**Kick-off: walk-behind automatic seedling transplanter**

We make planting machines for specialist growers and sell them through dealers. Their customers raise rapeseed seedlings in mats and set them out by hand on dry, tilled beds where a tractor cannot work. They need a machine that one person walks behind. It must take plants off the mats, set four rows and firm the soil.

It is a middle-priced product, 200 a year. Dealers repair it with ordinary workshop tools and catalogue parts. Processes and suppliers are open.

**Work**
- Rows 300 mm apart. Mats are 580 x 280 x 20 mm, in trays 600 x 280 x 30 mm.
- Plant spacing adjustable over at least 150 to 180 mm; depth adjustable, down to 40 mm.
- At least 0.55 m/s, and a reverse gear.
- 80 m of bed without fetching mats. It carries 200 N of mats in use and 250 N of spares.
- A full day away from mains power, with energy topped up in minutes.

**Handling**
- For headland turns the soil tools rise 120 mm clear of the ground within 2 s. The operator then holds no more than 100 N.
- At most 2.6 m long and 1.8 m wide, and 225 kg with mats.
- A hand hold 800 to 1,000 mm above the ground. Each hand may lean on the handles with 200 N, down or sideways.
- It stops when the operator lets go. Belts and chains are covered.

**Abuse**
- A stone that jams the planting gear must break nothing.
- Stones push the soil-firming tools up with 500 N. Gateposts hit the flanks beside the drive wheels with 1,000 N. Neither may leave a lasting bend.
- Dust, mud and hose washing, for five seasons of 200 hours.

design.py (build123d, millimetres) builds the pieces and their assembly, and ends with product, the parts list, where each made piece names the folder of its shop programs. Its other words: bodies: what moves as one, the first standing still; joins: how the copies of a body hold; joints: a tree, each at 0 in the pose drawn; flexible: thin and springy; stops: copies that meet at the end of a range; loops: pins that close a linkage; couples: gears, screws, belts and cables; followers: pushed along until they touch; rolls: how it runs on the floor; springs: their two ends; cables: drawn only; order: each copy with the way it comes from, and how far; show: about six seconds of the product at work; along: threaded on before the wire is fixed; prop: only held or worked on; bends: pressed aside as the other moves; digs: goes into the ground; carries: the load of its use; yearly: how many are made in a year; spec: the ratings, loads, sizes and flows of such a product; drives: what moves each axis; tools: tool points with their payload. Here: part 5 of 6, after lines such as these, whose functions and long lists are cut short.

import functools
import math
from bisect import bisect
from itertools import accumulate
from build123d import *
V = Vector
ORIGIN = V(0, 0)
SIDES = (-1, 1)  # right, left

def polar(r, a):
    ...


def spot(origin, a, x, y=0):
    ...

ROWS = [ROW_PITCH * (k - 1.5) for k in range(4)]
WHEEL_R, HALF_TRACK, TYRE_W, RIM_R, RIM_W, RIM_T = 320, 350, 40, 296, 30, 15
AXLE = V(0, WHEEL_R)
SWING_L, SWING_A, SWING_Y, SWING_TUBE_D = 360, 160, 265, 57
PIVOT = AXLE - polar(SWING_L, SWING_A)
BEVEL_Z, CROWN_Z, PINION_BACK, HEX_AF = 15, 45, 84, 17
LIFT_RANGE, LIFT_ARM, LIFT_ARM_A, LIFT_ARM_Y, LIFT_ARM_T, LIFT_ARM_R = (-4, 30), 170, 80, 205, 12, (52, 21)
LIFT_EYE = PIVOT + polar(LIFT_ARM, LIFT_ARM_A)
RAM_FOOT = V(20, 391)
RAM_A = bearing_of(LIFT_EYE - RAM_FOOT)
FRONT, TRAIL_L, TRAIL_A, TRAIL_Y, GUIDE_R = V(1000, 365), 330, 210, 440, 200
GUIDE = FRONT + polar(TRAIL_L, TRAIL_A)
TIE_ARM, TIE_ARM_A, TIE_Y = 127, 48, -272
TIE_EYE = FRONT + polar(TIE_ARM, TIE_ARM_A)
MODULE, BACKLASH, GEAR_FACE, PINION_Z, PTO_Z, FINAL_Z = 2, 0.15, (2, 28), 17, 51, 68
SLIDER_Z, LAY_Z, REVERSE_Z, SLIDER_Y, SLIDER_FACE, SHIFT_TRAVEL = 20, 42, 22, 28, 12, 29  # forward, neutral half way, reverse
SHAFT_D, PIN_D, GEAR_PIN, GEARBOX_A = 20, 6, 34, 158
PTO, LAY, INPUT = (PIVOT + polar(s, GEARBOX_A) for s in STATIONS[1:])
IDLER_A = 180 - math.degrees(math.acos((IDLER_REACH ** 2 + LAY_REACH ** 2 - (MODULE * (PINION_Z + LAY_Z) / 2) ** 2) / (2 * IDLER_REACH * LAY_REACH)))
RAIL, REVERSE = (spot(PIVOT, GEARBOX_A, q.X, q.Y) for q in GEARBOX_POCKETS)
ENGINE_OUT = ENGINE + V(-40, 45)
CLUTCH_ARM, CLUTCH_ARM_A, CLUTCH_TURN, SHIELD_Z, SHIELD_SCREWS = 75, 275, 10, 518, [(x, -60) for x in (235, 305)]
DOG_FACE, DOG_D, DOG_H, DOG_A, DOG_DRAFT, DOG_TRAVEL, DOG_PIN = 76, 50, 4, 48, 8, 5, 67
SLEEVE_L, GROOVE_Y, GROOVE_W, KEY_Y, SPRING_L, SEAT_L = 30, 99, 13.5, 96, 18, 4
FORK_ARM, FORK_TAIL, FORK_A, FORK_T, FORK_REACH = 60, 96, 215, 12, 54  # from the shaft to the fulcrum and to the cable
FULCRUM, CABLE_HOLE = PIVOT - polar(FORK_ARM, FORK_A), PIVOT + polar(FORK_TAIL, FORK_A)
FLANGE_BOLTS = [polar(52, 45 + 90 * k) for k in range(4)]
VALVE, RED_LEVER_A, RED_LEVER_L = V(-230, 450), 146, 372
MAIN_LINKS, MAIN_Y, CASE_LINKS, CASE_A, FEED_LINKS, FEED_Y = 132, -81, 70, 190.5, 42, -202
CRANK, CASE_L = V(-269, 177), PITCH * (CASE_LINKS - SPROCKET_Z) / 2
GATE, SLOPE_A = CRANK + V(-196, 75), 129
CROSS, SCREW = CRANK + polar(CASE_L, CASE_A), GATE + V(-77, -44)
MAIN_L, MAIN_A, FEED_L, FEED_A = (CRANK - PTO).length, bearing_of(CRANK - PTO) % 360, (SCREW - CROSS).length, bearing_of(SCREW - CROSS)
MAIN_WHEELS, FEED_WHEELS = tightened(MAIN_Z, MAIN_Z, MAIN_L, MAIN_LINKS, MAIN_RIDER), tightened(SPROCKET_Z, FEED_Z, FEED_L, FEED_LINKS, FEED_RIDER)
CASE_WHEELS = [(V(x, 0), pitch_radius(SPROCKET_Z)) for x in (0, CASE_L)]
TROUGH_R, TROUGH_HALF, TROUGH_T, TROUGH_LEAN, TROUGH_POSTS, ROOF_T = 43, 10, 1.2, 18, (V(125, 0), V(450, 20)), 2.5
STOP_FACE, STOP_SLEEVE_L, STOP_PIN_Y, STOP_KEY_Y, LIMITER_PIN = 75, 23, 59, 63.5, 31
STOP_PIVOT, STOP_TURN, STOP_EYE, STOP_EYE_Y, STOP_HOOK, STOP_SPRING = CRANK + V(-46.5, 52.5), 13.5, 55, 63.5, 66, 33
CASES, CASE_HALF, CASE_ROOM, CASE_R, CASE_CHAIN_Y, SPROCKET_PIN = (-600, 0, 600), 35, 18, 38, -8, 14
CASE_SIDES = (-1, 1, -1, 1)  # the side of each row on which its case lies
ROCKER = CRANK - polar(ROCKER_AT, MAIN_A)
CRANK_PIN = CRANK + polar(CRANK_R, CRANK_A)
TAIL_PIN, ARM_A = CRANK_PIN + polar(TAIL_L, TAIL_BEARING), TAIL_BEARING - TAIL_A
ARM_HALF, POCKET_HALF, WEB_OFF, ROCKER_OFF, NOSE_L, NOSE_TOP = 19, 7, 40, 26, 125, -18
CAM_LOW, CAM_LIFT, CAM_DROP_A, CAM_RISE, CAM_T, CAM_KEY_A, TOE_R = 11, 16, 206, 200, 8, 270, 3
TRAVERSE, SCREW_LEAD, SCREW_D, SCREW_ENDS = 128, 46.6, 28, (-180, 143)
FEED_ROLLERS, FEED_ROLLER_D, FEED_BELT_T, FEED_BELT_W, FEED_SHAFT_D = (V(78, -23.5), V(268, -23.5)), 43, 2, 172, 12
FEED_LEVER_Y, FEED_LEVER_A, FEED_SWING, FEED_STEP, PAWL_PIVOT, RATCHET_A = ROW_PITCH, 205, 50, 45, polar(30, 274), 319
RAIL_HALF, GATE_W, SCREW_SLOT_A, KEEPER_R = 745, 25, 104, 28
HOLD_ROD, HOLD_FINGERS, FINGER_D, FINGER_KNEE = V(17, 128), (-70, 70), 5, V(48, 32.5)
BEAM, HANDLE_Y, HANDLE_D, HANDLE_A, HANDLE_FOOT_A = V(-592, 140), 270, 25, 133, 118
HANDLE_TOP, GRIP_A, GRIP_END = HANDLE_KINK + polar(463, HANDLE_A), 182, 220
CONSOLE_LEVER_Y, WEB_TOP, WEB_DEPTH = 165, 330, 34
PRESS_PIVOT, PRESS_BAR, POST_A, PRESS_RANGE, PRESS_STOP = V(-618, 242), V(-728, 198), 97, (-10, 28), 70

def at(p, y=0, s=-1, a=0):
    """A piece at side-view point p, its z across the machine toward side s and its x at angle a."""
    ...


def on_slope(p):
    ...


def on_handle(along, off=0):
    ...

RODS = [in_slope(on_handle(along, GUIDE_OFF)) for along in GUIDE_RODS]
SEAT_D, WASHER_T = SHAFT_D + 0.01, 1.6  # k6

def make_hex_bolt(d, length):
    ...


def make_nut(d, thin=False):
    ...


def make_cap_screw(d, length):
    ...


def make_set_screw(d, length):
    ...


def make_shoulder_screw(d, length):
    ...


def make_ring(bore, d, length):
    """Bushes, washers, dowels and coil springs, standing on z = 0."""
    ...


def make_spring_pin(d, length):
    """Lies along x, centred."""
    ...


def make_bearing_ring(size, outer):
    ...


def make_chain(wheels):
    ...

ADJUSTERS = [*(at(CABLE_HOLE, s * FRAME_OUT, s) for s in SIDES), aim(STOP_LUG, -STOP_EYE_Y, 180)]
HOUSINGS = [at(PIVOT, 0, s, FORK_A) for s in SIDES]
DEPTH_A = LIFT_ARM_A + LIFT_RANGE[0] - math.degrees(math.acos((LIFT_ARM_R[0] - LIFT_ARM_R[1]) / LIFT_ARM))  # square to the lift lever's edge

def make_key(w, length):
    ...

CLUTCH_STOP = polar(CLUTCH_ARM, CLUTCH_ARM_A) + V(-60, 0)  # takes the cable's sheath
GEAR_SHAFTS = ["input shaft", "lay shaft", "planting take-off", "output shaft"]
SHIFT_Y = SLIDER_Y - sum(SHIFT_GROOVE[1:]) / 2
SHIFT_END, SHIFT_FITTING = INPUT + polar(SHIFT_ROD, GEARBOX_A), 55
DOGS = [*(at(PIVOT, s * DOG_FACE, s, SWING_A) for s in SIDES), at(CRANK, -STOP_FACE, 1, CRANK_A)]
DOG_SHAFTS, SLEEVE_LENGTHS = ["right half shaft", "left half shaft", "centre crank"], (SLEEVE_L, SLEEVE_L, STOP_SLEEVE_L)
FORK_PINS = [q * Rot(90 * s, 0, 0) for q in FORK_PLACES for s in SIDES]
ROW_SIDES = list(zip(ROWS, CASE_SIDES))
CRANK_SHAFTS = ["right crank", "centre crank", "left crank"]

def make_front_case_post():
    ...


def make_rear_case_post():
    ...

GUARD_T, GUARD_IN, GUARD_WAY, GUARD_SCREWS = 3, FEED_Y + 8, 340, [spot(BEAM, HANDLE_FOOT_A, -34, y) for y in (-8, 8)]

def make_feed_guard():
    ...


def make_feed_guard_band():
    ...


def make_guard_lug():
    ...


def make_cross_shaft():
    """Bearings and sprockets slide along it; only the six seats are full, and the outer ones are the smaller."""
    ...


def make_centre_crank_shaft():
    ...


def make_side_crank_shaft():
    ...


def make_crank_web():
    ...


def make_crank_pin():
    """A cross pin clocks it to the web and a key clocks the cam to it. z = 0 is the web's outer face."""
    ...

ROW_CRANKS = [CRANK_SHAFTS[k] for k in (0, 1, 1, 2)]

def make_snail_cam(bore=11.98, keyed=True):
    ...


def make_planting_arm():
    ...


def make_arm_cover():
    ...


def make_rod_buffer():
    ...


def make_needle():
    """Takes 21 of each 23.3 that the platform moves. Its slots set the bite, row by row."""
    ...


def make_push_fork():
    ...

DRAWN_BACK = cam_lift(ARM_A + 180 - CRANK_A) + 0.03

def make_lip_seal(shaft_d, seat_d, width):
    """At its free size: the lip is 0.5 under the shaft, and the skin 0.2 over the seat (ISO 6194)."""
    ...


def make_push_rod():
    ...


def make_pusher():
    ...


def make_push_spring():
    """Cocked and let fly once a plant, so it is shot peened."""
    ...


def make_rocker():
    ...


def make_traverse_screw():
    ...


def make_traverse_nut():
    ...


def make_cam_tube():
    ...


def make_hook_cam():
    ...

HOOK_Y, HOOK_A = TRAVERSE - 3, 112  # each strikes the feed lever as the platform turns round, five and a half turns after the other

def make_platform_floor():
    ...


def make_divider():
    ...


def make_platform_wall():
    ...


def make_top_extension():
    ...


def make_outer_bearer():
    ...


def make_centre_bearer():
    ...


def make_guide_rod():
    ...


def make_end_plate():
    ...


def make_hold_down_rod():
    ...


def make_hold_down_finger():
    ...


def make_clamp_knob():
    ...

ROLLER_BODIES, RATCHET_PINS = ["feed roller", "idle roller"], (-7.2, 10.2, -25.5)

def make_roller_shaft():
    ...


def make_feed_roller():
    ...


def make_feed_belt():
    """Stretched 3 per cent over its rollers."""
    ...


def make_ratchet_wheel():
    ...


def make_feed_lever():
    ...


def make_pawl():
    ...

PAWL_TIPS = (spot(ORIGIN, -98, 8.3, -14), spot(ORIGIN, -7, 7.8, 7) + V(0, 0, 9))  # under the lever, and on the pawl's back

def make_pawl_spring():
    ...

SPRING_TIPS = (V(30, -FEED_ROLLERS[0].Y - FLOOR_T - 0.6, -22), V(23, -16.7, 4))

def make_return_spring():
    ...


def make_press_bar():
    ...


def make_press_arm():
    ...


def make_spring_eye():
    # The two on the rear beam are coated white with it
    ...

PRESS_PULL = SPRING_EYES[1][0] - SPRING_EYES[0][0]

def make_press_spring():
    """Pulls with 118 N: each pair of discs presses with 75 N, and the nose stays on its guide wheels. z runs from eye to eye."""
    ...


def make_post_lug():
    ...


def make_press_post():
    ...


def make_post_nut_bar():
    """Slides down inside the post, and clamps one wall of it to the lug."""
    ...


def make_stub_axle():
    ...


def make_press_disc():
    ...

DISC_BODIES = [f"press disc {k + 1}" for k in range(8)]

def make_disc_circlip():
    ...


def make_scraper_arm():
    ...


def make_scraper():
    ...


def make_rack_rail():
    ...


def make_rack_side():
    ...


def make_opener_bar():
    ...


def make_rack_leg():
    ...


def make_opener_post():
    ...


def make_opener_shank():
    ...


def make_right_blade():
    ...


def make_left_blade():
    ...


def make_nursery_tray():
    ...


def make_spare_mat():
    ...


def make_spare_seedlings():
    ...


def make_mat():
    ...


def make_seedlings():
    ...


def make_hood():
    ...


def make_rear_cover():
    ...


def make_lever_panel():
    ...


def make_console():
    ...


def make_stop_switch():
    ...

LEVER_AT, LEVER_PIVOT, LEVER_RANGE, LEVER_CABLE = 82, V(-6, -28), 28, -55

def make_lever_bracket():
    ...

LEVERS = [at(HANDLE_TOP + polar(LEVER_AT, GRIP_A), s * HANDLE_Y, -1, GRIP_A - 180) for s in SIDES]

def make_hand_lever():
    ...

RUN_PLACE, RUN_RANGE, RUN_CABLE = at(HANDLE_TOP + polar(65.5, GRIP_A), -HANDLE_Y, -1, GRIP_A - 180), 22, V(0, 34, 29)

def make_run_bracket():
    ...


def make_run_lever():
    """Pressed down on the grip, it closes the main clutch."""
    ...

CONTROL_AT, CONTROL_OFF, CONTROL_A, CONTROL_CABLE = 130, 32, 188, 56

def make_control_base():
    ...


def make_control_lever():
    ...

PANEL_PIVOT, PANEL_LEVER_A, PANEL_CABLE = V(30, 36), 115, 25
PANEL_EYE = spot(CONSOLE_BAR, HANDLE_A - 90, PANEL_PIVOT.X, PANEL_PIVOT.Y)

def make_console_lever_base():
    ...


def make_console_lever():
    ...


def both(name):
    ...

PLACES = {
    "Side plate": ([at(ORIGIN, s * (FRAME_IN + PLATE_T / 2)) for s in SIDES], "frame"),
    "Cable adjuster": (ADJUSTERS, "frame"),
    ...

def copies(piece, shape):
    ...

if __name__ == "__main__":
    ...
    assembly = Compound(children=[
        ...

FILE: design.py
        *copies("Front case post", make_front_case_post()),  # Front case post
        *copies("Rear case post", make_rear_case_post()),  # Rear case post
        *copies("Chain case bolt", make_hex_bolt(6, 16)),  # Chain case bolt
        *copies("Feed guard", make_feed_guard()),  # Feed guard
        *copies("Feed guard band", make_feed_guard_band()),  # Feed guard band
        *copies("Guard lug", make_guard_lug()),  # Guard lug
        *copies("Case chain", make_chain(CASE_WHEELS)),  # Case chain
        *copies("Feed chain", make_chain(FEED_WHEELS)),  # Feed chain
        *copies("Cross shaft", make_cross_shaft()),  # Cross shaft
        *copies("Centre crank shaft", make_centre_crank_shaft()),  # Centre crank shaft
        *copies("Side crank shaft", make_side_crank_shaft()),  # Side crank shaft
        *copies("Crank web", make_crank_web()),  # Crank web
        *copies("Web pin", make_spring_pin(6, 36)),  # Web pin
        *copies("Crank pin", make_crank_pin()),  # Crank pin
        *copies("Cheek pin", make_spring_pin(4, 24)),  # Cheek pin
        *copies("Cam key", make_key(4, CAM_T)),  # Cam key
        *copies("Cam washer", make_ring(12.2, 20, 2.7)),  # Cam washer
        *copies("Snail cam", make_snail_cam()),  # Snail cam
        *copies("Planting arm", make_planting_arm()),  # Planting arm
        *copies("Arm cover", make_arm_cover()),  # Arm cover
        *copies("Arm screw", make_cap_screw(5, 20)),  # Arm screw
        *copies("Arm bush", make_ring(12.04, 16, 8)),  # Arm bush
        *copies("Cover bush", make_ring(12.04, 16, 8)),  # Cover bush
        *copies("Rod bush", make_ring(8.05, 12, 16)),  # Rod bush
        *copies("Rod buffer", make_rod_buffer()),  # Rod buffer
        *copies("Rod seal", make_lip_seal(8, 12, 3)),  # Rod seal
        *copies("Arm seal", make_lip_seal(12, 16, 3)),  # Arm seal
        *copies("Arm cap", make_ring(0, 16.2, 3)),  # Arm cap
        *copies("Needle", make_needle()),  # Needle
        *copies("Needle screw", make_cap_screw(5, 10)),  # Needle screw
        *copies("Push fork", make_push_fork()),  # Push fork
        *copies("Push rod", make_push_rod()),  # Push rod
        *copies("Pusher", make_pusher()),  # Pusher
        *copies("Push spring", make_push_spring()),  # Push spring
        *copies("Rocker", make_rocker()),  # Rocker
        *copies("Rocker bush", make_ring(10.04, 14, 10)),  # Rocker bush
        *copies("Tail pin", make_ring(0, 12, 45)),  # Tail pin
        *copies("Rocker screw", make_shoulder_screw(10, 10)),  # Rocker screw
        *copies("Traverse screw", make_traverse_screw()),  # Traverse screw
        *copies("Traverse nut", make_traverse_nut()),  # Traverse nut
        *copies("Nut screw", make_cap_screw(5, 25)),  # Nut screw
        *copies("Screw bearing outer", make_bearing_ring(6004, True)),  # Screw bearing outer
        *copies("Screw bearing inner", make_bearing_ring(6004, False)),  # Screw bearing inner
        *copies("Cam tube", make_cam_tube()),  # Cam tube
        *copies("Cam pin", make_spring_pin(6, 28)),  # Cam pin
        *copies("Hook cam", make_hook_cam()),  # Hook cam
        *copies("Platform floor", make_platform_floor()),  # Platform floor
        *copies("Divider", make_divider()),  # Divider
        *copies("Platform wall", make_platform_wall()),  # Platform wall
        *copies("Wall screw", make_cap_screw(5, 65)),  # Wall screw
        *copies("Top extension", make_top_extension()),  # Top extension
        *copies("Outer bearer", make_outer_bearer()),  # Outer bearer
        *copies("Centre bearer", make_centre_bearer()),  # Centre bearer
        *copies("Guide rod", make_guide_rod()),  # Guide rod
        *copies("Rod screw", make_set_screw(6, 12)),  # Rod screw
        *copies("End plate", make_end_plate()),  # End plate
        *copies("End screw", make_cap_screw(5, 16)),  # End screw
        *copies("Hold-down rod", make_hold_down_rod()),  # Hold-down rod
        *copies("Hold-down finger", make_hold_down_finger()),  # Hold-down finger
        *copies("Clamp knob", make_clamp_knob()),  # Clamp knob
        *copies("Roller shaft", make_roller_shaft()),  # Roller shaft
        *copies("Feed roller", make_feed_roller()),  # Feed roller
        *copies("Roller pin", make_spring_pin(4, 40)),  # Roller pin
        *copies("Shaft pin", make_spring_pin(4, 20)),  # Shaft pin
        *copies("Feed belt", make_feed_belt()),  # Feed belt
        *copies("Ratchet wheel", make_ratchet_wheel()),  # Ratchet wheel
        *copies("Ratchet pin", make_spring_pin(4, 24)),  # Ratchet pin
        *copies("Feed lever", make_feed_lever()),  # Feed lever
        *copies("Pawl", make_pawl()),  # Pawl
        *copies("Pawl spring", make_pawl_spring()),  # Pawl spring
        *copies("Pawl screw", make_shoulder_screw(8, 16)),  # Pawl screw
        *copies("Return spring", make_return_spring()),  # Return spring
        *copies("Press bar", make_press_bar()),  # Press bar
        *copies("Press arm", make_press_arm()),  # Press arm
        *copies("Press pivot", make_shoulder_screw(12, 25)),  # Press pivot
        *copies("Press stop", make_shoulder_screw(8, 16)),  # Press stop
        *copies("Spring eye", make_spring_eye()),  # Spring eye
        *copies("Press spring", make_press_spring()),  # Press spring
        *copies("Post lug", make_post_lug()),  # Post lug
        *copies("Press post", make_press_post()),  # Press post
        *copies("Post nut bar", make_post_nut_bar()),  # Post nut bar
        *copies("Post bolt", make_hex_bolt(8, 20)),  # Post bolt
        *copies("Stub axle", make_stub_axle()),  # Stub axle
        *copies("Press disc", make_press_disc()),  # Press disc
        *copies("Disc bearing outer", make_bearing_ring(6201, True)),  # Disc bearing outer
        *copies("Disc bearing inner", make_bearing_ring(6201, False)),  # Disc bearing inner
        *copies("Disc circlip", make_disc_circlip()),  # Disc circlip
        *copies("Disc nut", make_nut(10)),  # Disc nut
        *copies("Scraper arm", make_scraper_arm()),  # Scraper arm
        *copies("Scraper", make_scraper()),  # Scraper
        *copies("Scraper screw", make_cap_screw(5, 12)),  # Scraper screw
        *copies("Scraper nut", make_nut(5)),  # Scraper nut
        *copies("Rack rail", make_rack_rail()),  # Rack rail
        *copies("Rack side", make_rack_side()),  # Rack side
        *copies("Opener bar", make_opener_bar()),  # Opener bar
        *copies("Rack leg", make_rack_leg()),  # Rack leg
        *copies("Leg bolt", make_cap_screw(8, 16)),  # Leg bolt
        *copies("Leg nut", make_nut(8)),  # Leg nut
        *copies("Opener post", make_opener_post()),  # Opener post
        *copies("Opener shank", make_opener_shank()),  # Opener shank
        *copies("Shank bolt", make_hex_bolt(8, 45)),  # Shank bolt
        *copies("Shank nut", make_nut(8)),  # Shank nut
        *copies("Right blade", make_right_blade()),  # Right blade
        *copies("Left blade", make_left_blade()),  # Left blade
        *copies("Blade bolt", make_hex_bolt(8, 45)),  # Blade bolt
        *copies("Blade nut", make_nut(8)),  # Blade nut
        *copies("Nursery tray", make_nursery_tray()),  # Nursery tray
        *copies("Spare mat", make_spare_mat()),  # Spare mat
        *copies("Spare seedlings", make_spare_seedlings()),  # Spare seedlings
        *copies("Mat", make_mat()),  # Mat
        *copies("Seedlings", make_seedlings()),  # Seedlings
        *copies("Hood", make_hood()),  # Hood
        *copies("Rear cover", make_rear_cover()),  # Rear cover
        *copies("Lever panel", make_lever_panel()),  # Lever panel
        *copies("Panel screw", make_cap_screw(5, 12)),  # Panel screw
        *copies("Panel nut", make_nut(5)),  # Panel nut
        *copies("Console", make_console()),  # Console
        *copies("Cover washer", make_ring(6.4, 18, WASHER_T)),  # Cover washer
        *copies("Cover screw", make_cap_screw(6, 16)),  # Cover screw
        *copies("Stop switch", make_stop_switch()),  # Stop switch
        *copies("Lever bracket", make_lever_bracket()),  # Lever bracket
        *copies("Hand lever", make_hand_lever()),  # Hand lever
        *copies("Run bracket", make_run_bracket()),  # Run bracket
        *copies("Run lever", make_run_lever()),  # Run lever
        *copies("Control base", make_control_base()),  # Control base
        *copies("Control bolt", make_hex_bolt(6, 45)),  # Control bolt
        *copies("Control nut", make_nut(6)),  # Control nut
        *copies("Control lever", make_control_lever()),  # Control lever
        *copies("Console lever base", make_console_lever_base()),  # Console lever base

        *copies("Console lever", make_console_lever()),  # Console lever
    ])


# ==== The product
DARK, WHITE, CREAM, BLACK, ZINC, WHITE_PLASTIC = "#2c3442 paint", "#dcdde0 paint", "#dedbc8 paint", "#1d2026 paint", "zinc steel", "#e6e8ec plastic"


def made(folder, material, finish):
    return {"folder": folder, "material": material, "finish": finish}


def bought(name, finish, material, grams):
    return {"bought": name, "finish": finish, "material": material, "grams": grams}


def male(d, pitch, z0, z1, c=ORIGIN):
    return {"male": True, "d": d, "pitch": pitch, "from": [c.X, c.Y, z0], "to": [c.X, c.Y, z1]}


def female(d, pitch, z0, z1, c=ORIGIN):
    return {**male(d, pitch, z0, z1, c), "male": False}


def named(piece, *numbers):
    return [f"{piece}-{n}" for n in numbers or range(1, len(PLACES[piece][0]) + 1)]


def shared(items, count):
    return [items[k * len(items) // count] for k in range(count)]


def xyz(p, y=0):
    return [p.X, y, p.Y]


def point(piece, number, *p):
    """A point of a copy, in the machine's axes."""
    return list((PLACES[piece][0][number - 1] * Pos(*p)).position)


def way(a):
    return V(xyz(polar(1, a)))


FORE, LEFT, UP = V(1, 0, 0), V(0, 1, 0), V(0, 0, 1)
HANDS = list(zip((1, 2), SIDES, ("right", "left")))
ROW_NUMBERS = range(1, len(ROWS) + 1)
BODIES = {"frame": []}
for piece, (places, body) in PLACES.items():
    for copy, name in zip(named(piece), shared([body] if isinstance(body, str) else body, len(places))):
        BODIES.setdefault(name, []).append(copy)


# ---- Joins
def join(how, piece, other, *pairs):
    """Joins the copies with these pairs of numbers, or all of them shared out evenly."""
    a, b = named(piece), named(other)
    count = max(len(a), len(b))
    return [[a[i - 1], b[j - 1], how] for i, j in pairs] or [[p, q, how] for p, q in zip(shared(a, count), shared(b, count))]


def joins(how, *rows):
    return [q for row in rows for q in join(how, *row)]


SAME = ((1, 1), (2, 2))
WELDS = joins(
    "weld",
    *((piece, "Side plate") for piece in ("Cross member", "Engine bed", "Valve deck", "Nose plate", "Fork lug", "Front housing", "Bumper cross tube")),
    ("Backbone", "Cross member"), ("Ram lug", "Cross member"), ("Ram lug", "Backbone"), ("Chain roof", "Side plate", (1, 1)), ("Cover post", "Valve deck"), ("Nose post", "Engine bed"),
    ("Bumper socket", "Bumper cross tube", (1, 1), (3, 1)), *(("Bumper socket", piece, (2, 1), (4, 2)) for piece in ("Bumper gusset", "Case strut")),
    *((piece, "Side case plate") for piece in ("Bumper gusset", "Rear beam", "Gate rail", "Rail guard", "Marker tube")),
    ("Rocker post", "Side case plate", (1, 1), (4, 2)), ("Rocker post", "Centre case plate", (2, 1), (3, 2)), ("Gate rail", "Centre case plate"),
    *((piece, "Rear beam") for piece in ("Centre case plate", "Screw bracket", "Handle tube")),
    *((piece, "Handle tube") for piece in ("Loop socket", "Guide bracket", "Console bar", "Press lug")),
    ("Console bracket", "Console bar"), ("Marker eye", "Marker tube"), ("Marker quadrant", "Marker tube"),
    ("Handle web", "Handle tube"), ("Handle web", "Rear beam"), ("Guard lug", "Rear beam"), ("Stop lug", "Centre case plate", (1, 1)), ("Depth lug", "Bumper cross tube"), ("Housing flange", "Pivot housing"), ("Shift fork", "Shift hub"),
    ("Chain case side", "Chain case band"), ("Front case post", "Chain case side", (1, 2)), ("Rear case post", "Chain case side", (1, 1)), ("Feed guard band", "Feed guard"),
    ("Pivot tube", "Lift lever"), ("Lift lever", "Swing head"), ("Swing tube", "Swing head"), ("Hub drum", "Swing tube"),
    ("Spoke", "Wheel hub"), ("Spoke", "Wheel rim"), ("Spoke", "Spoke plate"),
    ("Trailing arm", "Outrigger bar"), ("Tie lever", "Outrigger bar", (1, 1)), ("Guide axle", "Axle slide"), ("Rear tie eye", "Rear tie rod"), ("Front tie eye", "Front tie rod"),
    ("Hook cam", "Cam tube"), ("Hold-down finger", "Hold-down rod"),
    ("Spring eye", "Rear beam", (1, 1), (2, 1)), ("Spring eye", "Press bar", (3, 1), (4, 1)), ("Press arm", "Press bar"), ("Post lug", "Press bar"), ("Stub axle", "Press post"), ("Scraper arm", "Press post"),
    ("Rack rail", "Rack side", *((i, j) for i in (1, 2, 3) for j in (1, 2))), ("Opener bar", "Rack side"), ("Rack leg", "Rack rail", (1, 2), (2, 2)), ("Opener post", "Opener bar"),
)
PRESSED = joins(
    "press",
    ("Pivot bush", "Pivot housing"), ("Front bush", "Front housing"), ("Gearbox dowel", "Gearbox half", (1, 1), (2, 1)),
    ("Gearbox bearing outer", "Gearbox half", *((k + 1, k % 2 + 1) for k in range(8))), ("Gearbox cap", "Gearbox half", *SAME, (3, 2), (4, 1)), ("Reverse bush", "Gearbox half"),
    *(("Gearbox bearing inner", piece, (2 * k + 1, 1), (2 * k + 2, 1)) for k, piece in enumerate(("Input shaft", "Lay shaft", "Take-off shaft", "Output shaft"))),
    ("Gear pin", "Pinion", *SAME, (3, 3)), ("Gear pin", "Reverse wheel", (4, 1)), ("Wheel pin", "Lay wheel", (1, 1)), ("Wheel pin", "Take-off wheel", (2, 1)), ("Wheel pin", "Final wheel", (3, 1)),
    ("Hub pin", "Output shaft", (1, 1), (2, 1)), ("Hub pin", "Take-off shaft", (3, 1)), ("Hub pin", "Input shaft", (4, 1)), ("Fork pin", "Clutch fork"), ("Stop pin", "Stop sleeve"),
    ("Head cap", "Swing head"), ("Shaft plug", "Swing head", *SAME), ("Shaft plug", "Hub drum", (3, 1), (4, 2)), ("Axle bearing outer", "Hub cover"), ("Axle bearing inner", "Axle"), ("Axle pin", "Axle"), ("Beam pin", "Lift beam"),
    ("Half shaft bearing outer", "Pivot tube"), ("Half shaft bearing inner", "Half shaft"), ("Mitre pin", "Half shaft"), ("Arm bearing outer", "Swing tube"), ("Arm bearing inner", "Arm shaft"),
    ("Guide pin", "Guide axle"), ("Outrigger plug", "Outrigger bar"), ("Bumper plug", "Bumper socket"),
    ("Grip", "Handle tube"), ("Marker plug", "Marker tube"), ("Console nut", "Console bracket"),
    ("Case dowel", "Case half", *((k + 1, k // 2 * 2 + 1) for k in range(6))), ("Crank bearing outer", "Case half"), ("Cross bearing outer", "Case half"), ("Case cap", "Case half", (1, 1), (2, 1), (3, 6), (4, 6)),
    ("Crank bearing inner", "Side crank shaft", (1, 1), (2, 1), (5, 2), (6, 2)), ("Crank bearing inner", "Centre crank shaft", (3, 1), (4, 1)), ("Cross bearing inner", "Cross shaft"),
    ("Sprocket pin", "Sprocket", *((k, k) for k in range(1, 8))), ("Sprocket pin", "Screw sprocket", (8, 1)),
    ("Web pin", "Crank web"), ("Cheek pin", "Crank web"), ("Snail cam", "Crank pin"), ("Arm bush", "Planting arm"), ("Rod bush", "Planting arm"), ("Rod buffer", "Planting arm"), ("Cover bush", "Arm cover"),
    ("Rod seal", "Planting arm"), *((piece, part, *((k, n) for n, s in zip(ROW_NUMBERS, CASE_SIDES) if s == side * turn for k in (2 * n - 1, 2 * n))) for piece, turn in (("Arm seal", 1), ("Arm cap", -1)) for part, side in (("Planting arm", 1), ("Arm cover", -1))),
    ("Push rod", "Push fork"), ("Pusher", "Push rod"), ("Rocker bush", "Rocker"), ("Tail pin", "Rocker"),
    ("Screw bearing outer", "Screw bracket"), ("Screw bearing inner", "Traverse screw"), ("Cam pin", "Cam tube"),
    ("Roller pin", "Feed roller"), ("Shaft pin", "Roller shaft"), ("Ratchet pin", "Roller shaft", (1, 1), (2, 1), (3, 1)), ("Disc bearing outer", "Press disc"),
)
JOINS = [
    *WELDS, *PRESSED,
    *joins("glue", ("Tyre", "Wheel rim"), ("Divider", "Platform floor"), ("Platform wall", "Platform floor"), ("Gearbox plug", "Gearbox half", (1, 2))),  # rubber-to-metal adhesive; solvent cement; thread sealant
    *joins("clamp", ("Lever bracket", "Handle tube"), ("Run bracket", "Handle tube", (1, 1)), ("Control base", "Handle tube", (1, 1)), ("Console lever base", "Console bar")), *joins("snap", ("Pivot ring", "Pivot tube"), ("Stop switch", "Console"), ("Disc circlip", "Press disc")),
    *joins("rests", ("Mat", "Platform floor"), ("Nursery tray", "Opener bar", *((k, 1) for k in ROW_NUMBERS)), ("Nursery tray", "Rack rail", *((k, j) for k in ROW_NUMBERS for j in (2, 3))),
           ("Nursery tray", "Nursery tray", *((k + 4, k) for k in ROW_NUMBERS)), ("Spare mat", "Nursery tray", *((k, k + 4) for k in ROW_NUMBERS))),
]


# ---- Joints; a shaft's axis is the way that it turns when the machine goes forward
def hinge(body, on, p, y=0, axis=-LEFT, **more):
    return {"name": body, "type": "hinge", "on": on, "moves": body, "at": xyz(p, y), "axis": list(axis), **more}


def slide(body, on, p, y, axis, low, high):
    return {**hinge(body, on, p, y, axis), "type": "slide", "range": [low, high]}


def meshes(follows, drive, ratio, *between, **more):
    return {"follows": follows, "drive": drive, "ratio": ratio, "between": list(between), **more}


def wrapped(follows, drive, belt, *between):
    return {"follows": follows, "drive": drive, "between": list(between), "belt": belt}


FORK_TURN, CONTROL_RANGE, VALVE_RANGE, RAM_TRAVEL = 4.75, 30, 10, (-12, 88)
SLEEVES = [*both("sleeve"), "planting sleeve"]
LEVER_EYE = spot(HANDLE_TOP + polar(LEVER_AT, GRIP_A), GRIP_A - 180, LEVER_PIVOT.X, LEVER_PIVOT.Y)
JOINTS = [
    hinge("engine", "frame", ENGINE_OUT, 25),
    hinge("clutch arm", "frame", ENGINE_OUT, 46, LEFT, range=[0, CLUTCH_TURN]), {**hinge("run lever", "frame", ORIGIN, range=[0, RUN_RANGE], holds_by="hand"), "at": point("Run lever", 1, 0, 0, RUN_CABLE.Z)},
    *(hinge(body, "frame", p, 0, s * LEFT) for body, p, s in zip(GEAR_SHAFTS, (INPUT, LAY, PTO, PIVOT), SIDES * 2)),
    hinge("reverse shaft", "frame", REVERSE), slide("sliding pinion", "input shaft", INPUT, SHIFT_Y, -LEFT, 0, SHIFT_TRAVEL), slide("shift fork", "frame", RAIL, SHIFT_Y, -LEFT, 0, SHIFT_TRAVEL),
    {**hinge("swing arms", "frame", PIVOT, range=list(LIFT_RANGE)), "name": "lift"},  # the ram's stroke ends it upward, the depth screws downward
    hinge("ram barrel", "frame", RAM_FOOT), slide("ram rod", "ram barrel", LIFT_EYE, 0, -way(RAM_A), *RAM_TRAVEL),
    hinge("outrigger", "frame", FRONT), hinge("tie rod", "swing arms", LIFT_EYE, TIE_Y),
    hinge("lift lever", "frame", VALVE, -35, range=[-VALVE_RANGE, VALVE_RANGE], holds_by=["Valve spindle-1", "Lift valve-1"]),
    *(joint for n, s, side in HANDS for joint in (
        hinge(f"{side} half shaft", "swing arms", PIVOT, s * 170, LEFT),
        hinge(f"{side} fork", "frame", FULCRUM, s * GROOVE_Y, s * way(FORK_A + 90), range=[0, FORK_TURN]),
        slide(f"{side} sleeve", f"{side} half shaft", PIVOT, s * GROOVE_Y, s * LEFT, 0, DOG_TRAVEL),
        hinge(f"{side} arm shaft", "swing arms", (PIVOT + AXLE) / 2, s * SWING_Y, s * way(SWING_A)),
        hinge(f"{side} wheel", "swing arms", AXLE, s * SWING_Y, LEFT),
        hinge(f"{side} guide wheel", "outrigger", GUIDE, s * HALF_TRACK, LEFT),
        hinge(f"{side} lever", "frame", LEVER_EYE, s * HANDLE_Y, LEFT, range=[0, LEVER_RANGE], holds_by="hand"))),
    hinge("gear lever", "frame", on_handle(CONTROL_AT, CONTROL_OFF), 22 - HANDLE_Y, LEFT, range=[0, CONTROL_RANGE], holds_by=["Control lever-1", "Control base-1"]),
    *(hinge(f"{name} lever", "frame", PANEL_EYE, s * CONSOLE_LEVER_Y, LEFT, range=[0, CONTROL_RANGE], holds_by=[f"Console lever-{n}", f"Console lever base-{n}"]) for (n, s, side), name in zip(HANDS, ("planting", "throttle"))),
    hinge("planting clutch sprocket", "frame", CRANK, MAIN_Y), hinge("cross shaft", "frame", CROSS), hinge("traverse screw", "frame", SCREW),
    *(hinge(crank, "frame", CRANK, y) for crank, y in zip(CRANK_SHAFTS, CASES)),
    hinge("planting fork", "frame", STOP_PIVOT, -52, range=[0, STOP_TURN]), slide("planting sleeve", "centre crank", CRANK, -STOP_PIN_Y, LEFT, 0, DOG_TRAVEL),
    *(joint for n, (y, s), crank in zip(ROW_NUMBERS, ROW_SIDES, ROW_CRANKS) for joint in (
        hinge(f"arm {n}", crank, CRANK_PIN, y), hinge(f"rocker {n}", "frame", ROCKER, y + s * ROCKER_OFF),
        slide(f"push rod {n}", f"arm {n}", spot(CRANK_PIN, ARM_A, NOSE_L - 8), y, way(ARM_A), DRAWN_BACK - CAM_LIFT - 0.1, DRAWN_BACK))),
    slide("platform", "frame", on_slope(RODS[0]), 0, LEFT, -TRAVERSE, TRAVERSE),
    *(hinge(body, "platform", on_slope(p), 0, LEFT) for body, p in zip(ROLLER_BODIES, FEED_ROLLERS)),
    hinge("feed lever", "platform", on_slope(FEED_ROLLERS[0]), FEED_LEVER_Y, LEFT, range=[0, FEED_SWING]),
    hinge("pawl", "feed lever", on_slope(FEED_ROLLERS[0] + PAWL_PIVOT), FEED_LEVER_Y + 10, LEFT, range=[-15, 0]),
    hinge("press frame", "frame", PRESS_PIVOT, 0, LEFT, range=list(PRESS_RANGE), holds_by="load"),
    *({**hinge(body, "press frame", ORIGIN, 0, place.z_axis.direction), "at": list(place.position)} for body, place in zip(DISC_BODIES, PLACES["Press disc"][0])),
]
LOOPS = [{"between": [a, b], "at": xyz(p, y), "axis": list(LEFT)} for a, b, p, y in (
    ("ram rod", "swing arms", LIFT_EYE, 0), ("tie rod", "outrigger", TIE_EYE, TIE_Y), ("shift fork", "sliding pinion", INPUT, SHIFT_Y),
    *((f"arm {n}", f"rocker {n}", TAIL_PIN, y) for n, y in zip(ROW_NUMBERS, ROWS)))]
COUPLES = [
    wrapped("input shaft", "engine", "Drive belt-1", "Input pulley-1", "Clutch pulley-1"),
    meshes("lay shaft", "input shaft", SLIDER_Z / LAY_Z, "Lay wheel-1", "Sliding pinion-1"),
    meshes("reverse shaft", "lay shaft", LAY_Z / PINION_Z, "Pinion-1", "Lay wheel-1"),
    meshes("planting take-off", "lay shaft", PINION_Z / PTO_Z, "Take-off wheel-1", "Pinion-2"),
    meshes("output shaft", "planting take-off", PINION_Z / FINAL_Z, "Final wheel-1", "Pinion-3"),
    *(couple for n, s, side in HANDS for couple in (
        meshes(f"{side} arm shaft", f"{side} half shaft", 1, f"Driven mitre gear-{n}", f"Driving mitre gear-{n}"),
        meshes(f"{side} wheel", f"{side} arm shaft", BEVEL_Z / CROWN_Z, f"Crown wheel-{n}", f"Bevel pinion-{n}"))),
    wrapped("planting clutch sprocket", "planting take-off", "Main chain-1", "Dog sprocket-1", "Torque limiter-1"),
    meshes("centre crank", "planting clutch sprocket", 1, "Stop sleeve-1", "Dog sprocket-1"),
    wrapped("cross shaft", "centre crank", "Case chain-2", "Sprocket-5", "Sprocket-2"),
    wrapped("right crank", "cross shaft", "Case chain-1", "Sprocket-1", "Sprocket-4"),
    wrapped("left crank", "cross shaft", "Case chain-3", "Sprocket-3", "Sprocket-6"),
    wrapped("traverse screw", "cross shaft", "Feed chain-1", "Screw sprocket-1", "Sprocket-7"),
    meshes("platform", "traverse screw", SCREW_LEAD / 360, "Traverse nut-1", "Traverse screw-1", unit=True),  # one way only: at each end the finger enters the crossing groove and the platform returns
    *(wrapped("idle roller", "feed roller", f"Feed belt-{n}", f"Feed roller-{n + 4}", f"Feed roller-{n}") for n in ROW_NUMBERS),
    *({"follows": body, "drive": lever, "ratio": ratio, "cable": True} for body, lever, ratio in (
        *((f"{side} fork", f"{side} lever", FORK_TURN / LEVER_RANGE) for n, s, side in HANDS), ("planting fork", "planting lever", STOP_TURN / CONTROL_RANGE),
        ("clutch arm", "run lever", CLUTCH_TURN / RUN_RANGE), ("shift fork", "gear lever", SHIFT_TRAVEL / CONTROL_RANGE))),
]
FOLLOWERS = [
    *({"joint": f"{side} sleeve", "between": [f"Dog sleeve-{n}", f"Fork pin-{2 * n}"], "toward": -1} for n, s, side in HANDS),
    {"joint": "planting sleeve", "between": ["Stop sleeve-1", "Dog sprocket-1"], "toward": -1},
    *({"joint": f"push rod {n}", "between": [f"Push fork-{n}", f"Snail cam-{n}"], "toward": 1} for n in ROW_NUMBERS),
    *({"joint": f"{side} half shaft", "between": [f"Dog sleeve-{n}", f"Dog hub-{n}"], "pushed": True} for n, s, side in HANDS),
    {"joint": "feed lever", "between": ["Feed lever-1", "Hook cam-2"], "toward": -1},  # Hook cam-1 does the same at the other end of the traverse
    {"joint": "feed roller", "between": ["Ratchet wheel-1", "Pawl-1"], "pushed": True},
    {"joint": "pawl", "between": ["Pawl-1", "Ratchet wheel-1"], "toward": 1},
]
STOPS = [
    {"joint": "lift", "at": LIFT_RANGE[0], "between": ["Lift lever-1", "Depth screw-1"]},
    *({"joint": "shift fork", "at": end, "between": ["Shift hub-1", f"Gearbox half-{n}"]} for end, n in ((0, 2), (SHIFT_TRAVEL, 1))),
    *({"joint": "press frame", "at": a, "between": ["Press stop-1", "Press lug-1"]} for a in PRESS_RANGE),
    *({"joint": "feed lever", "at": a, "between": ["Feed lever-1", "Platform floor-1"]} for a in (0, FEED_SWING)),
]
SPRINGS = [
    *({"copy": f"Clutch spring-{n}", "from": [shaft_body, point("Clutch spring", n, 0, 0, SPRING_L)], "to": [sleeve, point("Clutch spring", n, 0, 0, 0)]} for n, shaft_body, sleeve in zip((1, 2, 3), DOG_SHAFTS, SLEEVES)),
    {"copy": "Push spring-5", "from": ["frame", point("Push spring", 5, 0, 0, STOP_SPRING)], "to": ["planting fork", point("Push spring", 5, 0, 0, 0)]},
    *({"copy": f"Push spring-{n}", "from": [f"arm {n}", point("Push spring", n, 0, 0, 0)], "to": [f"push rod {n}", point("Push fork", n, -23, 0, 0)]} for n in ROW_NUMBERS),
    {"copy": "Return spring-1", "from": ["platform", point("Return spring", 1, *SPRING_TIPS[0])], "to": ["feed lever", point("Return spring", 1, *SPRING_TIPS[1])]},
    *({"copy": f"Press spring-{n}", "from": ["frame", point("Press spring", n, 0, 0, 2.3)], "to": ["press frame", point("Press spring", n, 0, 0, PRESS_PULL.length - 2.3)]} for n, s, side in HANDS),
    {"copy": "Pawl spring-1", "from": ["feed lever", point("Pawl spring", 1, *PAWL_TIPS[0])], "to": ["pawl", point("Pawl spring", 1, *PAWL_TIPS[1])]},
]

# ---- Cables and hoses
# Supply: the engine's magneto is the only source (about 200 V pulses, under 1 A); there is no battery, board or sensor.
# Stop: a two-core lead joins the magneto's stop terminal and the engine's earth to the latching switch, which shorts the ignition.
# Main clutch, steering clutches, planting clutch and throttle: a Bowden cable each. Gears: a push-pull cable.
# Lift: the pump turns with the engine, ahead of the main clutch. Hoses DN 6: pump to valve, valve to tank, valve to ram; 2.2 l/min, relief at 140 bar.
def cable(d, start, *points, end, finish="black rubber"):
    """Its ends are (body, point, direction); the points between them are tied to the frame, and a Location among them is passed against its z."""
    ends = [[body, list(p), list(to)] for body, p, to in (start, end)]
    line = [V(ends[0][1]), *(q.position if isinstance(q, Location) else V(q) for q in points), V(ends[1][1])]
    ways = [-q.z_axis.direction if isinstance(q, Location) else (b - a).normalized() for q, a, b in zip(points, line, line[2:])]
    return {"d": d, "finish": finish, "through": [ends[0], *(["frame", list(p), list(to)] for p, to in zip(line[1:], ways)), ends[1]]}


def down_the_handle(y, *stations):
    """Beside the handle tube, round the rear beam and forward between two rows."""
    return [*(xyz(on_handle(along), y) for along in stations), (-648, y, 190), (-622, y, 108), (-560, y, 84), (-490, y, 86), (-300, y, 110), (-80, y - math.copysign(34, y), 165)]


def through_adjuster(n):
    return [ADJUSTERS[n - 1] * Pos(0, 0, z) for z in (18, -10)]


def clutch_cable(n, s, side):
    y, hole = s * 214, ADJUSTERS[n - 1].position
    start = (f"{side} lever", point("Lever bracket", n, -11.4, LEVER_CABLE, 0), way(GRIP_A - 180))
    points = [LEVERS[n - 1] * Pos(52, LEVER_CABLE) * Rot(0, -90, 0), point("Lever bracket", n, 92, -46, s * 14), xyz(on_handle(392, 12), s * 237), *down_the_handle(y, 300, 30), (150, y - s * 16, hole.Z - 5), hole + V(-40, s * 52, -2)]
    return cable(5, start, *points, *through_adjuster(n), end=(f"{side} fork", point("Clutch fork", n, FORK_TAIL, 0, FORK_T / 2), -s * LEFT))


def console_end(n, body):
    return body, point("Console lever", n, -5, -PANEL_CABLE, 0), way(PANEL_LEVER_A + 180)


def hose(z, y, *points, end):
    return cable(11, ("frame", (VALVE.X + 18, y, z), FORE), *points, end=end)


CABLES = [
    *(clutch_cable(*hand) for hand in HANDS),
    cable(5, console_end(1, "planting lever"), xyz(on_handle(350, 4), -160), xyz(on_handle(220), -110), *down_the_handle(-75, 60)[:-3], (-480, -70, 100), (-435, -65, 160), *through_adjuster(3), end=("planting fork", point("Stop fork", 1, STOP_EYE, STOP_EYE_Y, 6), FORE)),
    cable(5, console_end(2, "throttle lever"), xyz(on_handle(350, 4), 170), *down_the_handle(224, 220, 30), (70, 184, 260), (150, 150, 410), (260, 40, 428), (440, 12, 400), end=("frame", (525, 10, 370), FORE)),
    cable(5, ("run lever", point("Run lever", 1, *RUN_CABLE + V(6, 0)), way(GRIP_A - 180)), RUN_PLACE * Pos(RUN_CABLE + V(50, 0)) * Rot(0, -90, 0), xyz(on_handle(430, 42), -290), xyz(on_handle(380, 24), -255), xyz(on_handle(310, -10), -170),
          xyz(on_handle(250, -12), 120), *down_the_handle(232, 150, 30), (70, 193, 260), (146, 164, 418), (260, 56, 432), (410, 46, 410), at(ENGINE_OUT + CLUTCH_STOP, 46) * Rot(0, -90, 0) * Pos(0, 0, 6),
          end=("clutch arm", xyz(ENGINE_OUT + polar(CLUTCH_ARM, CLUTCH_ARM_A) - V(6, 0), 46), FORE)),
    cable(7, ("gear lever", point("Control lever", 1, CONTROL_CABLE, -7.5, 0), way(CONTROL_A + 100)), xyz(on_handle(70, -30), -236), *down_the_handle(-222), (10, -188, 235), (75, -186, 282), PLACES["Shift fitting"][0][0] * Pos(0, 0, 85),
          end=("shift fork", point("Shift fitting", 1, 0, 0, SHIFT_FITTING), LEFT)),
    cable(4, ("frame", point("Stop switch", 1, 0, 0, -26), -UP), (-935, -20, 600), xyz(on_handle(330, 14), -120), xyz(on_handle(170, 10), -200), *down_the_handle(-231), (-10, -197, 250), (30, -190, 370), (200, -180, 410), (330, -165, 405), (420, -140, 370), end=("frame", (527, -125, 385), FORE)),
    hose(462, -64, (-60, -66, 458), (80, -80, 450), (140, -114, 420), (194, -98, 385), end=("ram barrel", point("Ram barrel", 1, 185, 0, 31), LEFT)),
    hose(445, -28, (-70, -28, 442), (30, 25, 442), (170, 70, 448), (300, 100, 455), (430, 150, 455), end=("frame", point("Pump", 1, -33, 0, 18), FORE)),
    hose(462, -28, (-70, -28, 460), (30, 25, 460), (170, 76, 466), (300, 118, 470), (420, 172, 462), end=("frame", point("Pump", 1, -77, 0, 46), FORE)),
]


# ---- Order of assembly
def step(names, to, travel):
    return {"put": names, "path": [list(move) for move in to]} if isinstance(to, list) else {"put": names, "from": list(to), "travel": travel}


def fit(piece, to, travel, *numbers):
    """Steps for copies of a piece, or of the parts of one unit. They come from a way of the machine, along moves, or from an axis of their own ("z", "-x")."""
    parts, steps = (piece,) if isinstance(piece, str) else piece, {}
    for n in numbers or range(1, len(PLACES[parts[0]][0]) + 1):
        own = getattr(PLACES[parts[0]][0][n - 1], to[-1] + "_axis").direction * (-1 if to[0] == "-" else 1) if isinstance(to, str) else to
        steps.setdefault(str(own if isinstance(own, list) else [round(c, 3) + 0 for c in own]), step([], own, travel))["put"] += [f"{part}-{n}" for part in parts]
    return list(steps.values())


def first(piece, number=1):
    return [{"put": named(piece, number)}]


def aside(name, to, travel, *steps):
    """Built as a group, then put in."""
    return [{"group": name, "steps": sum(steps, [])}, step([f"@{name}"], to, travel)]


def wound(piece, *numbers):
    """A chain or link belt is laid round its wheels, and closed there."""
    return [{"put": named(piece, *numbers), "in_place": "wound"}]


def rings(bearing):
    return f"{bearing} outer", f"{bearing} inner"


def bolted(name, travel, *numbers):
    return fit(f"{name} bolt", "z", travel, *numbers) + fit(f"{name} nut", "z", 18, *numbers)


def main_frame():
    return sum([
        first("Side plate"), fit("Cross member", LEFT, 30), fit("Side plate", LEFT, 30, 2), fit("Backbone", -FORE, 30), fit("Ram lug", UP, 30), fit("Engine bed", UP, 200), fit("Valve deck", UP, 30),
        fit("Nose plate", FORE, 100), fit("Front housing", "z", 30), fit("Fork lug", -UP, 160), fit("Chain roof", -UP, 200), fit("Cover post", UP, 30), fit("Nose post", UP, 30),
        fit("Bumper cross tube", LEFT, 620), *(fit("Depth lug", s * LEFT, 300, n) + fit("Bumper socket", s * LEFT, 30, 2 * n - 1) for n, s, side in HANDS), fit("Backbone sleeve", "z", 75), fit("Front bush", "z", 40)], [])


def gearbox():
    def pinned(gear, n, pin, k):
        return fit(gear, "-z", 150, n) + fit(pin, "x", 60, k)

    def train(name, *steps):
        return aside(name.lower(), LEFT, 220, first(name), *steps)

    return aside(
        "gearbox", -UP, 420,
        first("Gearbox half"), fit(rings("Gearbox bearing"), LEFT, 70, 1, 3, 5, 7), fit("Reverse bush", LEFT, 70, 1), fit("Gearbox dowel", LEFT, 20),
        train("Take-off shaft", pinned("Pinion", 3, "Gear pin", 3), pinned("Take-off wheel", 1, "Wheel pin", 2)),
        train("Input shaft", fit("Slider key", "x", 10), fit("Sliding pinion", -LEFT, 100), aside("shift fork", way(GEARBOX_A - IDLER_A), 60, first("Shift hub"), fit("Shift fork", LEFT, 50))), fit("Shift rail", LEFT, 120),
        train("Reverse shaft", pinned("Reverse wheel", 1, "Gear pin", 4), pinned("Pinion", 1, "Gear pin", 1)),
        train("Lay shaft", pinned("Pinion", 2, "Gear pin", 2), pinned("Lay wheel", 1, "Wheel pin", 1)), train("Output shaft", fit("Final key", "x", 10), fit("Final wheel", LEFT, 150), fit("Wheel pin", "x", 60, 3)),
        aside("left gearbox half", LEFT, 110, first("Gearbox half", 2), fit(rings("Gearbox bearing"), -LEFT, 70, 2, 4, 6, 8), fit("Reverse bush", -LEFT, 70, 2)), bolted("Gearbox", 80), fit("Gearbox cap", "z", 10), fit("Gearbox plug", "z", 15),
        fit("Dog hub", "z", 30), fit("Hub pin", "x", 45, 1, 2), fit("Torque limiter", "z", 55), fit("Hub pin", "x", 40, 3), fit("Input pulley", "z", 45), fit("Hub pin", "x", 40, 4),
    ) + sum([
        fit("Clutch fork", -UP, 200), fit("Fork screw", "z", 25), adjuster(1, -LEFT), adjuster(2, LEFT),
        fit("Stay spacer", -UP, 100, 1, 3), fit("Stay spacer", way(55), 250, 2, 4), fit("Gearbox stay", "z", 300), fit("Stay nut", "z", 15), fit(("Shift fitting", "Shift rod"), "z", 110)], [])


def adjuster(n, out):
    return aside(f"adjuster {n}", out, 20, first("Cable adjuster", n), fit("Adjuster nut", "-z", 20, 2 * n - 1)) + fit("Adjuster nut", "z", 10, 2 * n)


def flange(n, s):
    steps, out, about = [], s * LEFT, Axis(ORIGIN, -LEFT)
    for k, q in enumerate(FLANGE_BOLTS, 4 * n - 3):
        away = (HOUSINGS[n - 1] * Pos(q)).position - HOUSINGS[n - 1].position
        steps += fit("Flange bolt", [28 * out, 3 * away], 0, k) + fit("Flange nut", [-13 * out, 3 * away.rotate(about, 45)], 0, k)
    for k in (2 * n - 1, 2 * n):
        away = FORK_PINS[k - 1].z_axis.direction
        steps += fit("Pin pad", [-21 * out, 6 * away, 150 * away.rotate(about, -50)], 0, k) + fit("Fork pin", "z", 40, k)
    return steps


def swing_arm(n, s, side):
    out, rear, pair = s * LEFT, way(SWING_A), (2 * n - 1, 2 * n)
    return aside(
        f"{side} swing arm", out, 110,
        first("Swing head", n), fit("Lift lever", -out, 20, n), fit("Pivot tube", -out, 30, n), fit("Swing tube", rear, 20, n), fit("Hub drum", rear, 20, n),
        fit(rings("Arm bearing"), -rear, 120, pair[0]), fit(rings("Arm bearing"), rear, 190, pair[1]),
        aside(f"{side} pivot housing", -out, 100, first("Pivot housing", n), fit("Housing flange", out, 70, n), fit("Pivot bush", -out, 100, pair[0]), fit("Pivot bush", out, 40, pair[1])), fit("Pivot ring", -out, 80, n),
        fit(rings("Half shaft bearing"), -out, 100, pair[0]), fit(rings("Half shaft bearing"), out, 110, pair[1]),
        aside(f"{side} half shaft", out, 240, first("Half shaft", n), fit("Driving mitre gear", out, 40, n), fit("Mitre pin", "x", 45, n)),
        *(fit(piece, -out, 90, n) for piece in ("Spring seat", "Clutch spring")), fit("Sleeve key", [8 * DOGS[n - 1].x_axis.direction, -70 * out], 0, n), fit("Dog sleeve", -out, 70, n),
        fit("Driven mitre gear", out, 80, n), fit("Arm shaft", -rear, 370, n), fit("Bevel pinion", [45 * rear, 70 * out], 0, n), fit("Shaft plug", "z", 20, n, n + 2), fit("Head cap", "z", 15, n),
        hub_cover(pair[0], -out), aside(f"{side} axle", out, 100, first("Axle", n), fit("Crown wheel", out, 120, n), fit("Axle pin", "x", 70, pair[0])), hub_cover(pair[1], out),
    ) + flange(n, s) + aside(
        f"{side} wheel", out, 60,
        first("Wheel hub", n), *(fit("Spoke", "z", 20, k) for k in range(3 * n - 2, 3 * n + 1)), fit("Wheel rim", out, 40, n), fit("Spoke plate", out, 30, n), fit("Tyre", out, 45, n),
    ) + fit("Axle pin", [-110 * rear, 80 * out], 0, pair[1])


def hub_cover(n, out):
    return aside(f"hub cover {n}", out, 90, first("Hub cover", n), fit(rings("Axle bearing"), "-z", 25, n)) + fit("Hub screw", "z", 20, *range(4 * n - 3, 4 * n + 1))


def power():
    return sum([
        fit(("Lift valve", "Valve spindle"), UP, 30), fit("Valve screw", "z", 30), fit("Valve nut", "z", 15), fit(("Ram barrel", "Ram rod"), [130 * FORE, 100 * UP], 0), fit("Ram bolt", "z", 62), fit("Ram washer", "z", 20), fit("Ram nut", "z", 18),
        fit("Lift beam", -LEFT, 530), fit("Beam pin", "x", 45, 2, 3), *(aside(f"depth screw {n}", way(DEPTH_A), 70, first("Depth screw", n), fit("Depth nut", "-z", 70, n)) for n, s, side in HANDS),
        aside("engine", UP, 60, [{"put": [f"Engine {part}-1" for part in ("block", "cowl", "tank", "shaft")]}], fit("Engine key", "x", 10), fit(("Clutch pulley", "Clutch plate", "Clutch arm"), "z", 80),
              fit("Pump coupling", "z", 30), fit("Clutch washer", "z", 15), fit("Clutch bolt", "z", 30), fit("Pump bracket", FORE, 130), fit("Bracket bolt", [30 * LEFT, -60 * UP], 0), fit("Heat shield", UP, 20), fit("Guard screw", "z", 15, 3, 4)),
        fit("Engine washer", "z", 10), fit("Engine bolt", "z", 40), fit("Engine nut", [14 * UP, -70 * FORE], 0, 1, 2), fit("Engine nut", [14 * UP, 70 * FORE], 0, 3, 4),
        wound("Drive belt"), fit("Belt guard", [45 * LEFT, 250 * UP], 0), fit("Guard screw", "z", 15, 1, 2), fit(("Pump", "Pump shaft"), "z", 45), fit("Pump bolt", "z", 30), fit("Pump nut", [14 * -LEFT, 60 * UP], 0, 2), fit("Pump nut", [11.5 * -LEFT, 60 * FORE - 60 * UP], 0, 1)], [])


def rear_frame():
    lift = way(HANDLE_A - 90)
    return sum([
        first("Rear beam"), *(fit(piece, s * LEFT, 620, n) for piece in ("Centre case plate", "Screw bracket", "Side case plate") for n, s, side in HANDS),
        fit("Gate rail", way(SLOPE_A), 80), fit("Rocker post", "-z", 30), fit("Rail guard", "z", 30), fit("Marker tube", "z", 100),
        *(fit("Marker eye", -s * LEFT, 20, n) + fit("Marker quadrant", s * LEFT, 110, n) + fit("Bumper gusset", s * LEFT, 30, n) + fit("Bumper socket", s * LEFT, 30, 2 * n) for n, s, side in HANDS), fit("Case strut", UP, 30), fit("Spring eye", "y", 20, 1, 2),
        fit("Stop lug", -LEFT, 30), fit("Guard lug", way(HANDLE_FOOT_A + 180), 30), fit("Handle tube", way(HANDLE_FOOT_A), 30), fit("Handle web", way(HANDLE_FOOT_A + 90), 40), fit("Guide bracket", lift, 30), *(fit("Press lug", s * LEFT, 30, n) for n, s, side in HANDS), fit("Loop socket", way(GRIP_A), 200),
        aside("console bar", -lift, 30, first("Console bar"), *(fit("Console bracket", s * LEFT, 220, n) for n, s, side in HANDS)),
        fit("Console nut", "z", 10), fit("Marker plug", "z", 20), fit("Marker lever", "z", 30), fit("Guide block", lift, 60), fit("Block washer", "z", 10), fit("Guide bolt", "z", 30)], [])


def planting_drive():
    def half(n, s):
        dowels = fit("Case dowel", LEFT, 20, n, n + 1) if n % 2 else []
        return aside(f"case half {n}", s * LEFT, 700, first("Case half", n), fit(rings("Crank bearing"), "-z", 40, n), fit(rings("Cross bearing"), "-z", 40, n), dowels)

    def sprocket(n, s, travel):
        return fit("Sprocket", s * LEFT, travel, n) + fit("Sprocket pin", "x", 40, n)

    def case(k, s, crank, n):
        inner, outer = (2 * k - 1, 2 * k)[::s]
        return half(inner, -1 if k == 2 else s) + sprocket(k + 3, s, 700) + aside(f"crank {k}", s * LEFT, 200, first(crank, n), sprocket(k, s, 160)) + wound("Case chain", k) + half(outer, s)

    clutch = sum([
        fit("Spring seat", -LEFT, 100, 3), fit("Clutch spring", -LEFT, 100, 3), fit("Sleeve key", "x", 10, 3),
        aside("stop sleeve", -LEFT, 80, first("Stop sleeve"), fit("Stop pin", "z", 20)), fit("Dog sprocket", -LEFT, 60)], [])
    return sum([
        aside("planting drive", -UP, 200, first("Cross shaft"), case(2, 1, "Centre crank shaft", 1), sprocket(7, -1, 450), case(1, -1, "Side crank shaft", 1), case(3, 1, "Side crank shaft", 2), fit("Case cap", "z", 10)), bolted("Case", 95),
        clutch, fit("Stop fork", -LEFT, 60), fit("Stop screw", "z", 45), fit("Stop nut", "z", 10), adjuster(3, -FORE), fit("Push spring", -LEFT, 30, 5)], [])

def planting_arm(n, s):
    out, pair = s * LEFT, (2 * n - 1, 2 * n)
    return aside(
        f"planting arm {n}", [-22 * out, 90 * FORE, -300 * UP], 0,
        first("Planting arm", n), fit("Arm bush", "-z", 15, *pair), fit("Rod buffer", "z", 75, n), fit("Rod bush", "z", 65, pair[0]), fit("Rod bush", "z", 30, pair[1]), fit("Rod seal", "z", 10, n),
        fit("Push fork", "z", 20, n), fit("Push rod", "z", 100, n), fit("Pusher", "z", 15, n), fit("Push spring", -LEFT, 20, n),
        aside(f"cam {n}", -LEFT, 70, first("Crank pin", n), fit("Cam key", "x", 10, n), fit("Snail cam", -out, 30, n)), fit("Cam washer", -LEFT, 50, n),
        aside(f"arm cover {n}", -LEFT, 50, first("Arm cover", n), fit("Cover bush", "z", 15, *pair)), fit("Arm screw", "z", 25, *range(4 * n - 3, 4 * n + 1)), fit("Arm seal", "z", 35, *pair), fit("Arm cap", "z", 10, *pair),
        fit("Needle", "-y", 20, n), fit("Needle screw", "z", 15, *pair),
        aside(f"rocker {n}", out, 60, first("Rocker", n), fit("Rocker bush", "z", 15, n), fit("Tail pin", "z", 20, n)), fit("Crank web", out, 20, n), fit("Cheek pin", "x", 30, n),
    ) + fit("Web pin", "x", 40, n) + fit("Rocker screw", "z", 30, n)


def rider(n, *path):
    return fit("Chain rider", list(path), 0, n) + fit("Rider washer", "z", 10, n) + fit("Rider bolt", "z", 25, n)


def main_chain():
    case = aside("chain case", way(MAIN_A + 90 - TROUGH_LEAN), 200, first("Chain case band"), *(fit("Chain case side", -s * LEFT, 10, n) for n, s, side in HANDS), fit("Front case post", "z", 10), fit("Rear case post", "z", 10))
    return rider(1, -150 * UP) + wound("Main chain") + case + fit("Chain case bolt", "z", 20)


def feed_guard():
    guard = aside("feed guard", [-40 * LEFT, 200 * way(GUARD_WAY)], 0, first("Feed guard"), fit("Feed guard band", LEFT, 10), rider(2, 60 * LEFT))
    return guard + fit("Guard screw", "z", 12, 5, 6)


def platform():
    lift = way(SLOPE_A - 90)
    cams, put = aside("cam tube", [47 * LEFT, 75 * way(340), 200 * way(272)], 0, first("Cam tube"), *(fit("Hook cam", s * LEFT, 35, n) for n, s, side in HANDS))
    return aside(
        "platform", way(SCREW_SLOT_A), 300,
        first("Centre bearer"), fit("Roller shaft", LEFT, 630), *(fit("Feed roller", s * LEFT, 560, n + 1, n + 5) for n, s, side in HANDS), fit("Roller pin", "x", 45, 2, 3, 6, 7),
        *(fit("Feed belt", s * LEFT, 560, n + 1) for n, s, side in HANDS),
        fit("Ratchet pin", "x", 30, 3), fit("Return spring", LEFT, 350), fit("Ratchet pin", "x", 30, 1), aside("feed lever", LEFT, 330, first("Feed lever"), fit("Pawl", LEFT, 20), fit("Pawl spring", LEFT, 25), fit("Pawl screw", "z", 30)), fit("Ratchet wheel", LEFT, 320), fit("Ratchet pin", "-x", 30, 2),
        *(fit("Feed roller", s * LEFT, 260, 3 * n - 2, 3 * n + 2) for n, s, side in HANDS), fit("Roller pin", "x", 45, 1, 4, 5, 8), *(fit("Feed belt", s * LEFT, 260, 3 * n - 2) for n, s, side in HANDS), *(fit("Outer bearer", s * LEFT, 30, n) for n, s, side in HANDS), fit("Shaft pin", "x", 25),
        fit(("Traverse screw", "Traverse nut"), -LEFT, 220), fit("Nut screw", "z", 30), fit("Top extension", lift, 30), fit("Platform floor", lift, 30), fit("Divider", lift, 30), fit("Platform wall", lift, 30), fit("Wall screw", "z", 70),
        *(fit("End plate", s * LEFT, 20, n) for n, s, side in HANDS), fit("End screw", "z", 20), aside("hold-down", lift, 150, first("Hold-down rod"), fit("Hold-down finger", V(xyz(on_slope(FINGER_KNEE) - on_slope(HOLD_ROD))).normalized(), 20)), fit("Clamp knob", "z", 20),
    ) + sum([
        fit("Guide rod", LEFT, 1230), fit("Rod screw", "z", 15), fit(rings("Screw bearing"), [-48 * LEFT, 130 * way(160), 200 * way(200)], 0, 1), fit(rings("Screw bearing"), LEFT, 70, 2),
        *(fit(f"Keeper {piece}", [14 * s * LEFT, 200 * way(a)], 0, 2 * n - k) for piece in ("washer", "bolt") for n, s, side in HANDS for k, a in enumerate((180, 330))),
        fit("Screw sprocket", [-27 * LEFT, 130 * way(160), 200 * way(200)], 0), fit("Sprocket pin", "x", 40, 8), wound("Feed chain"), feed_guard(),
        [cams, {**put, "turn": {"at": xyz(SCREW), "axis": list(-LEFT), "angle": 180 - HOOK_A}}], fit("Cam pin", "x", 35)], [])
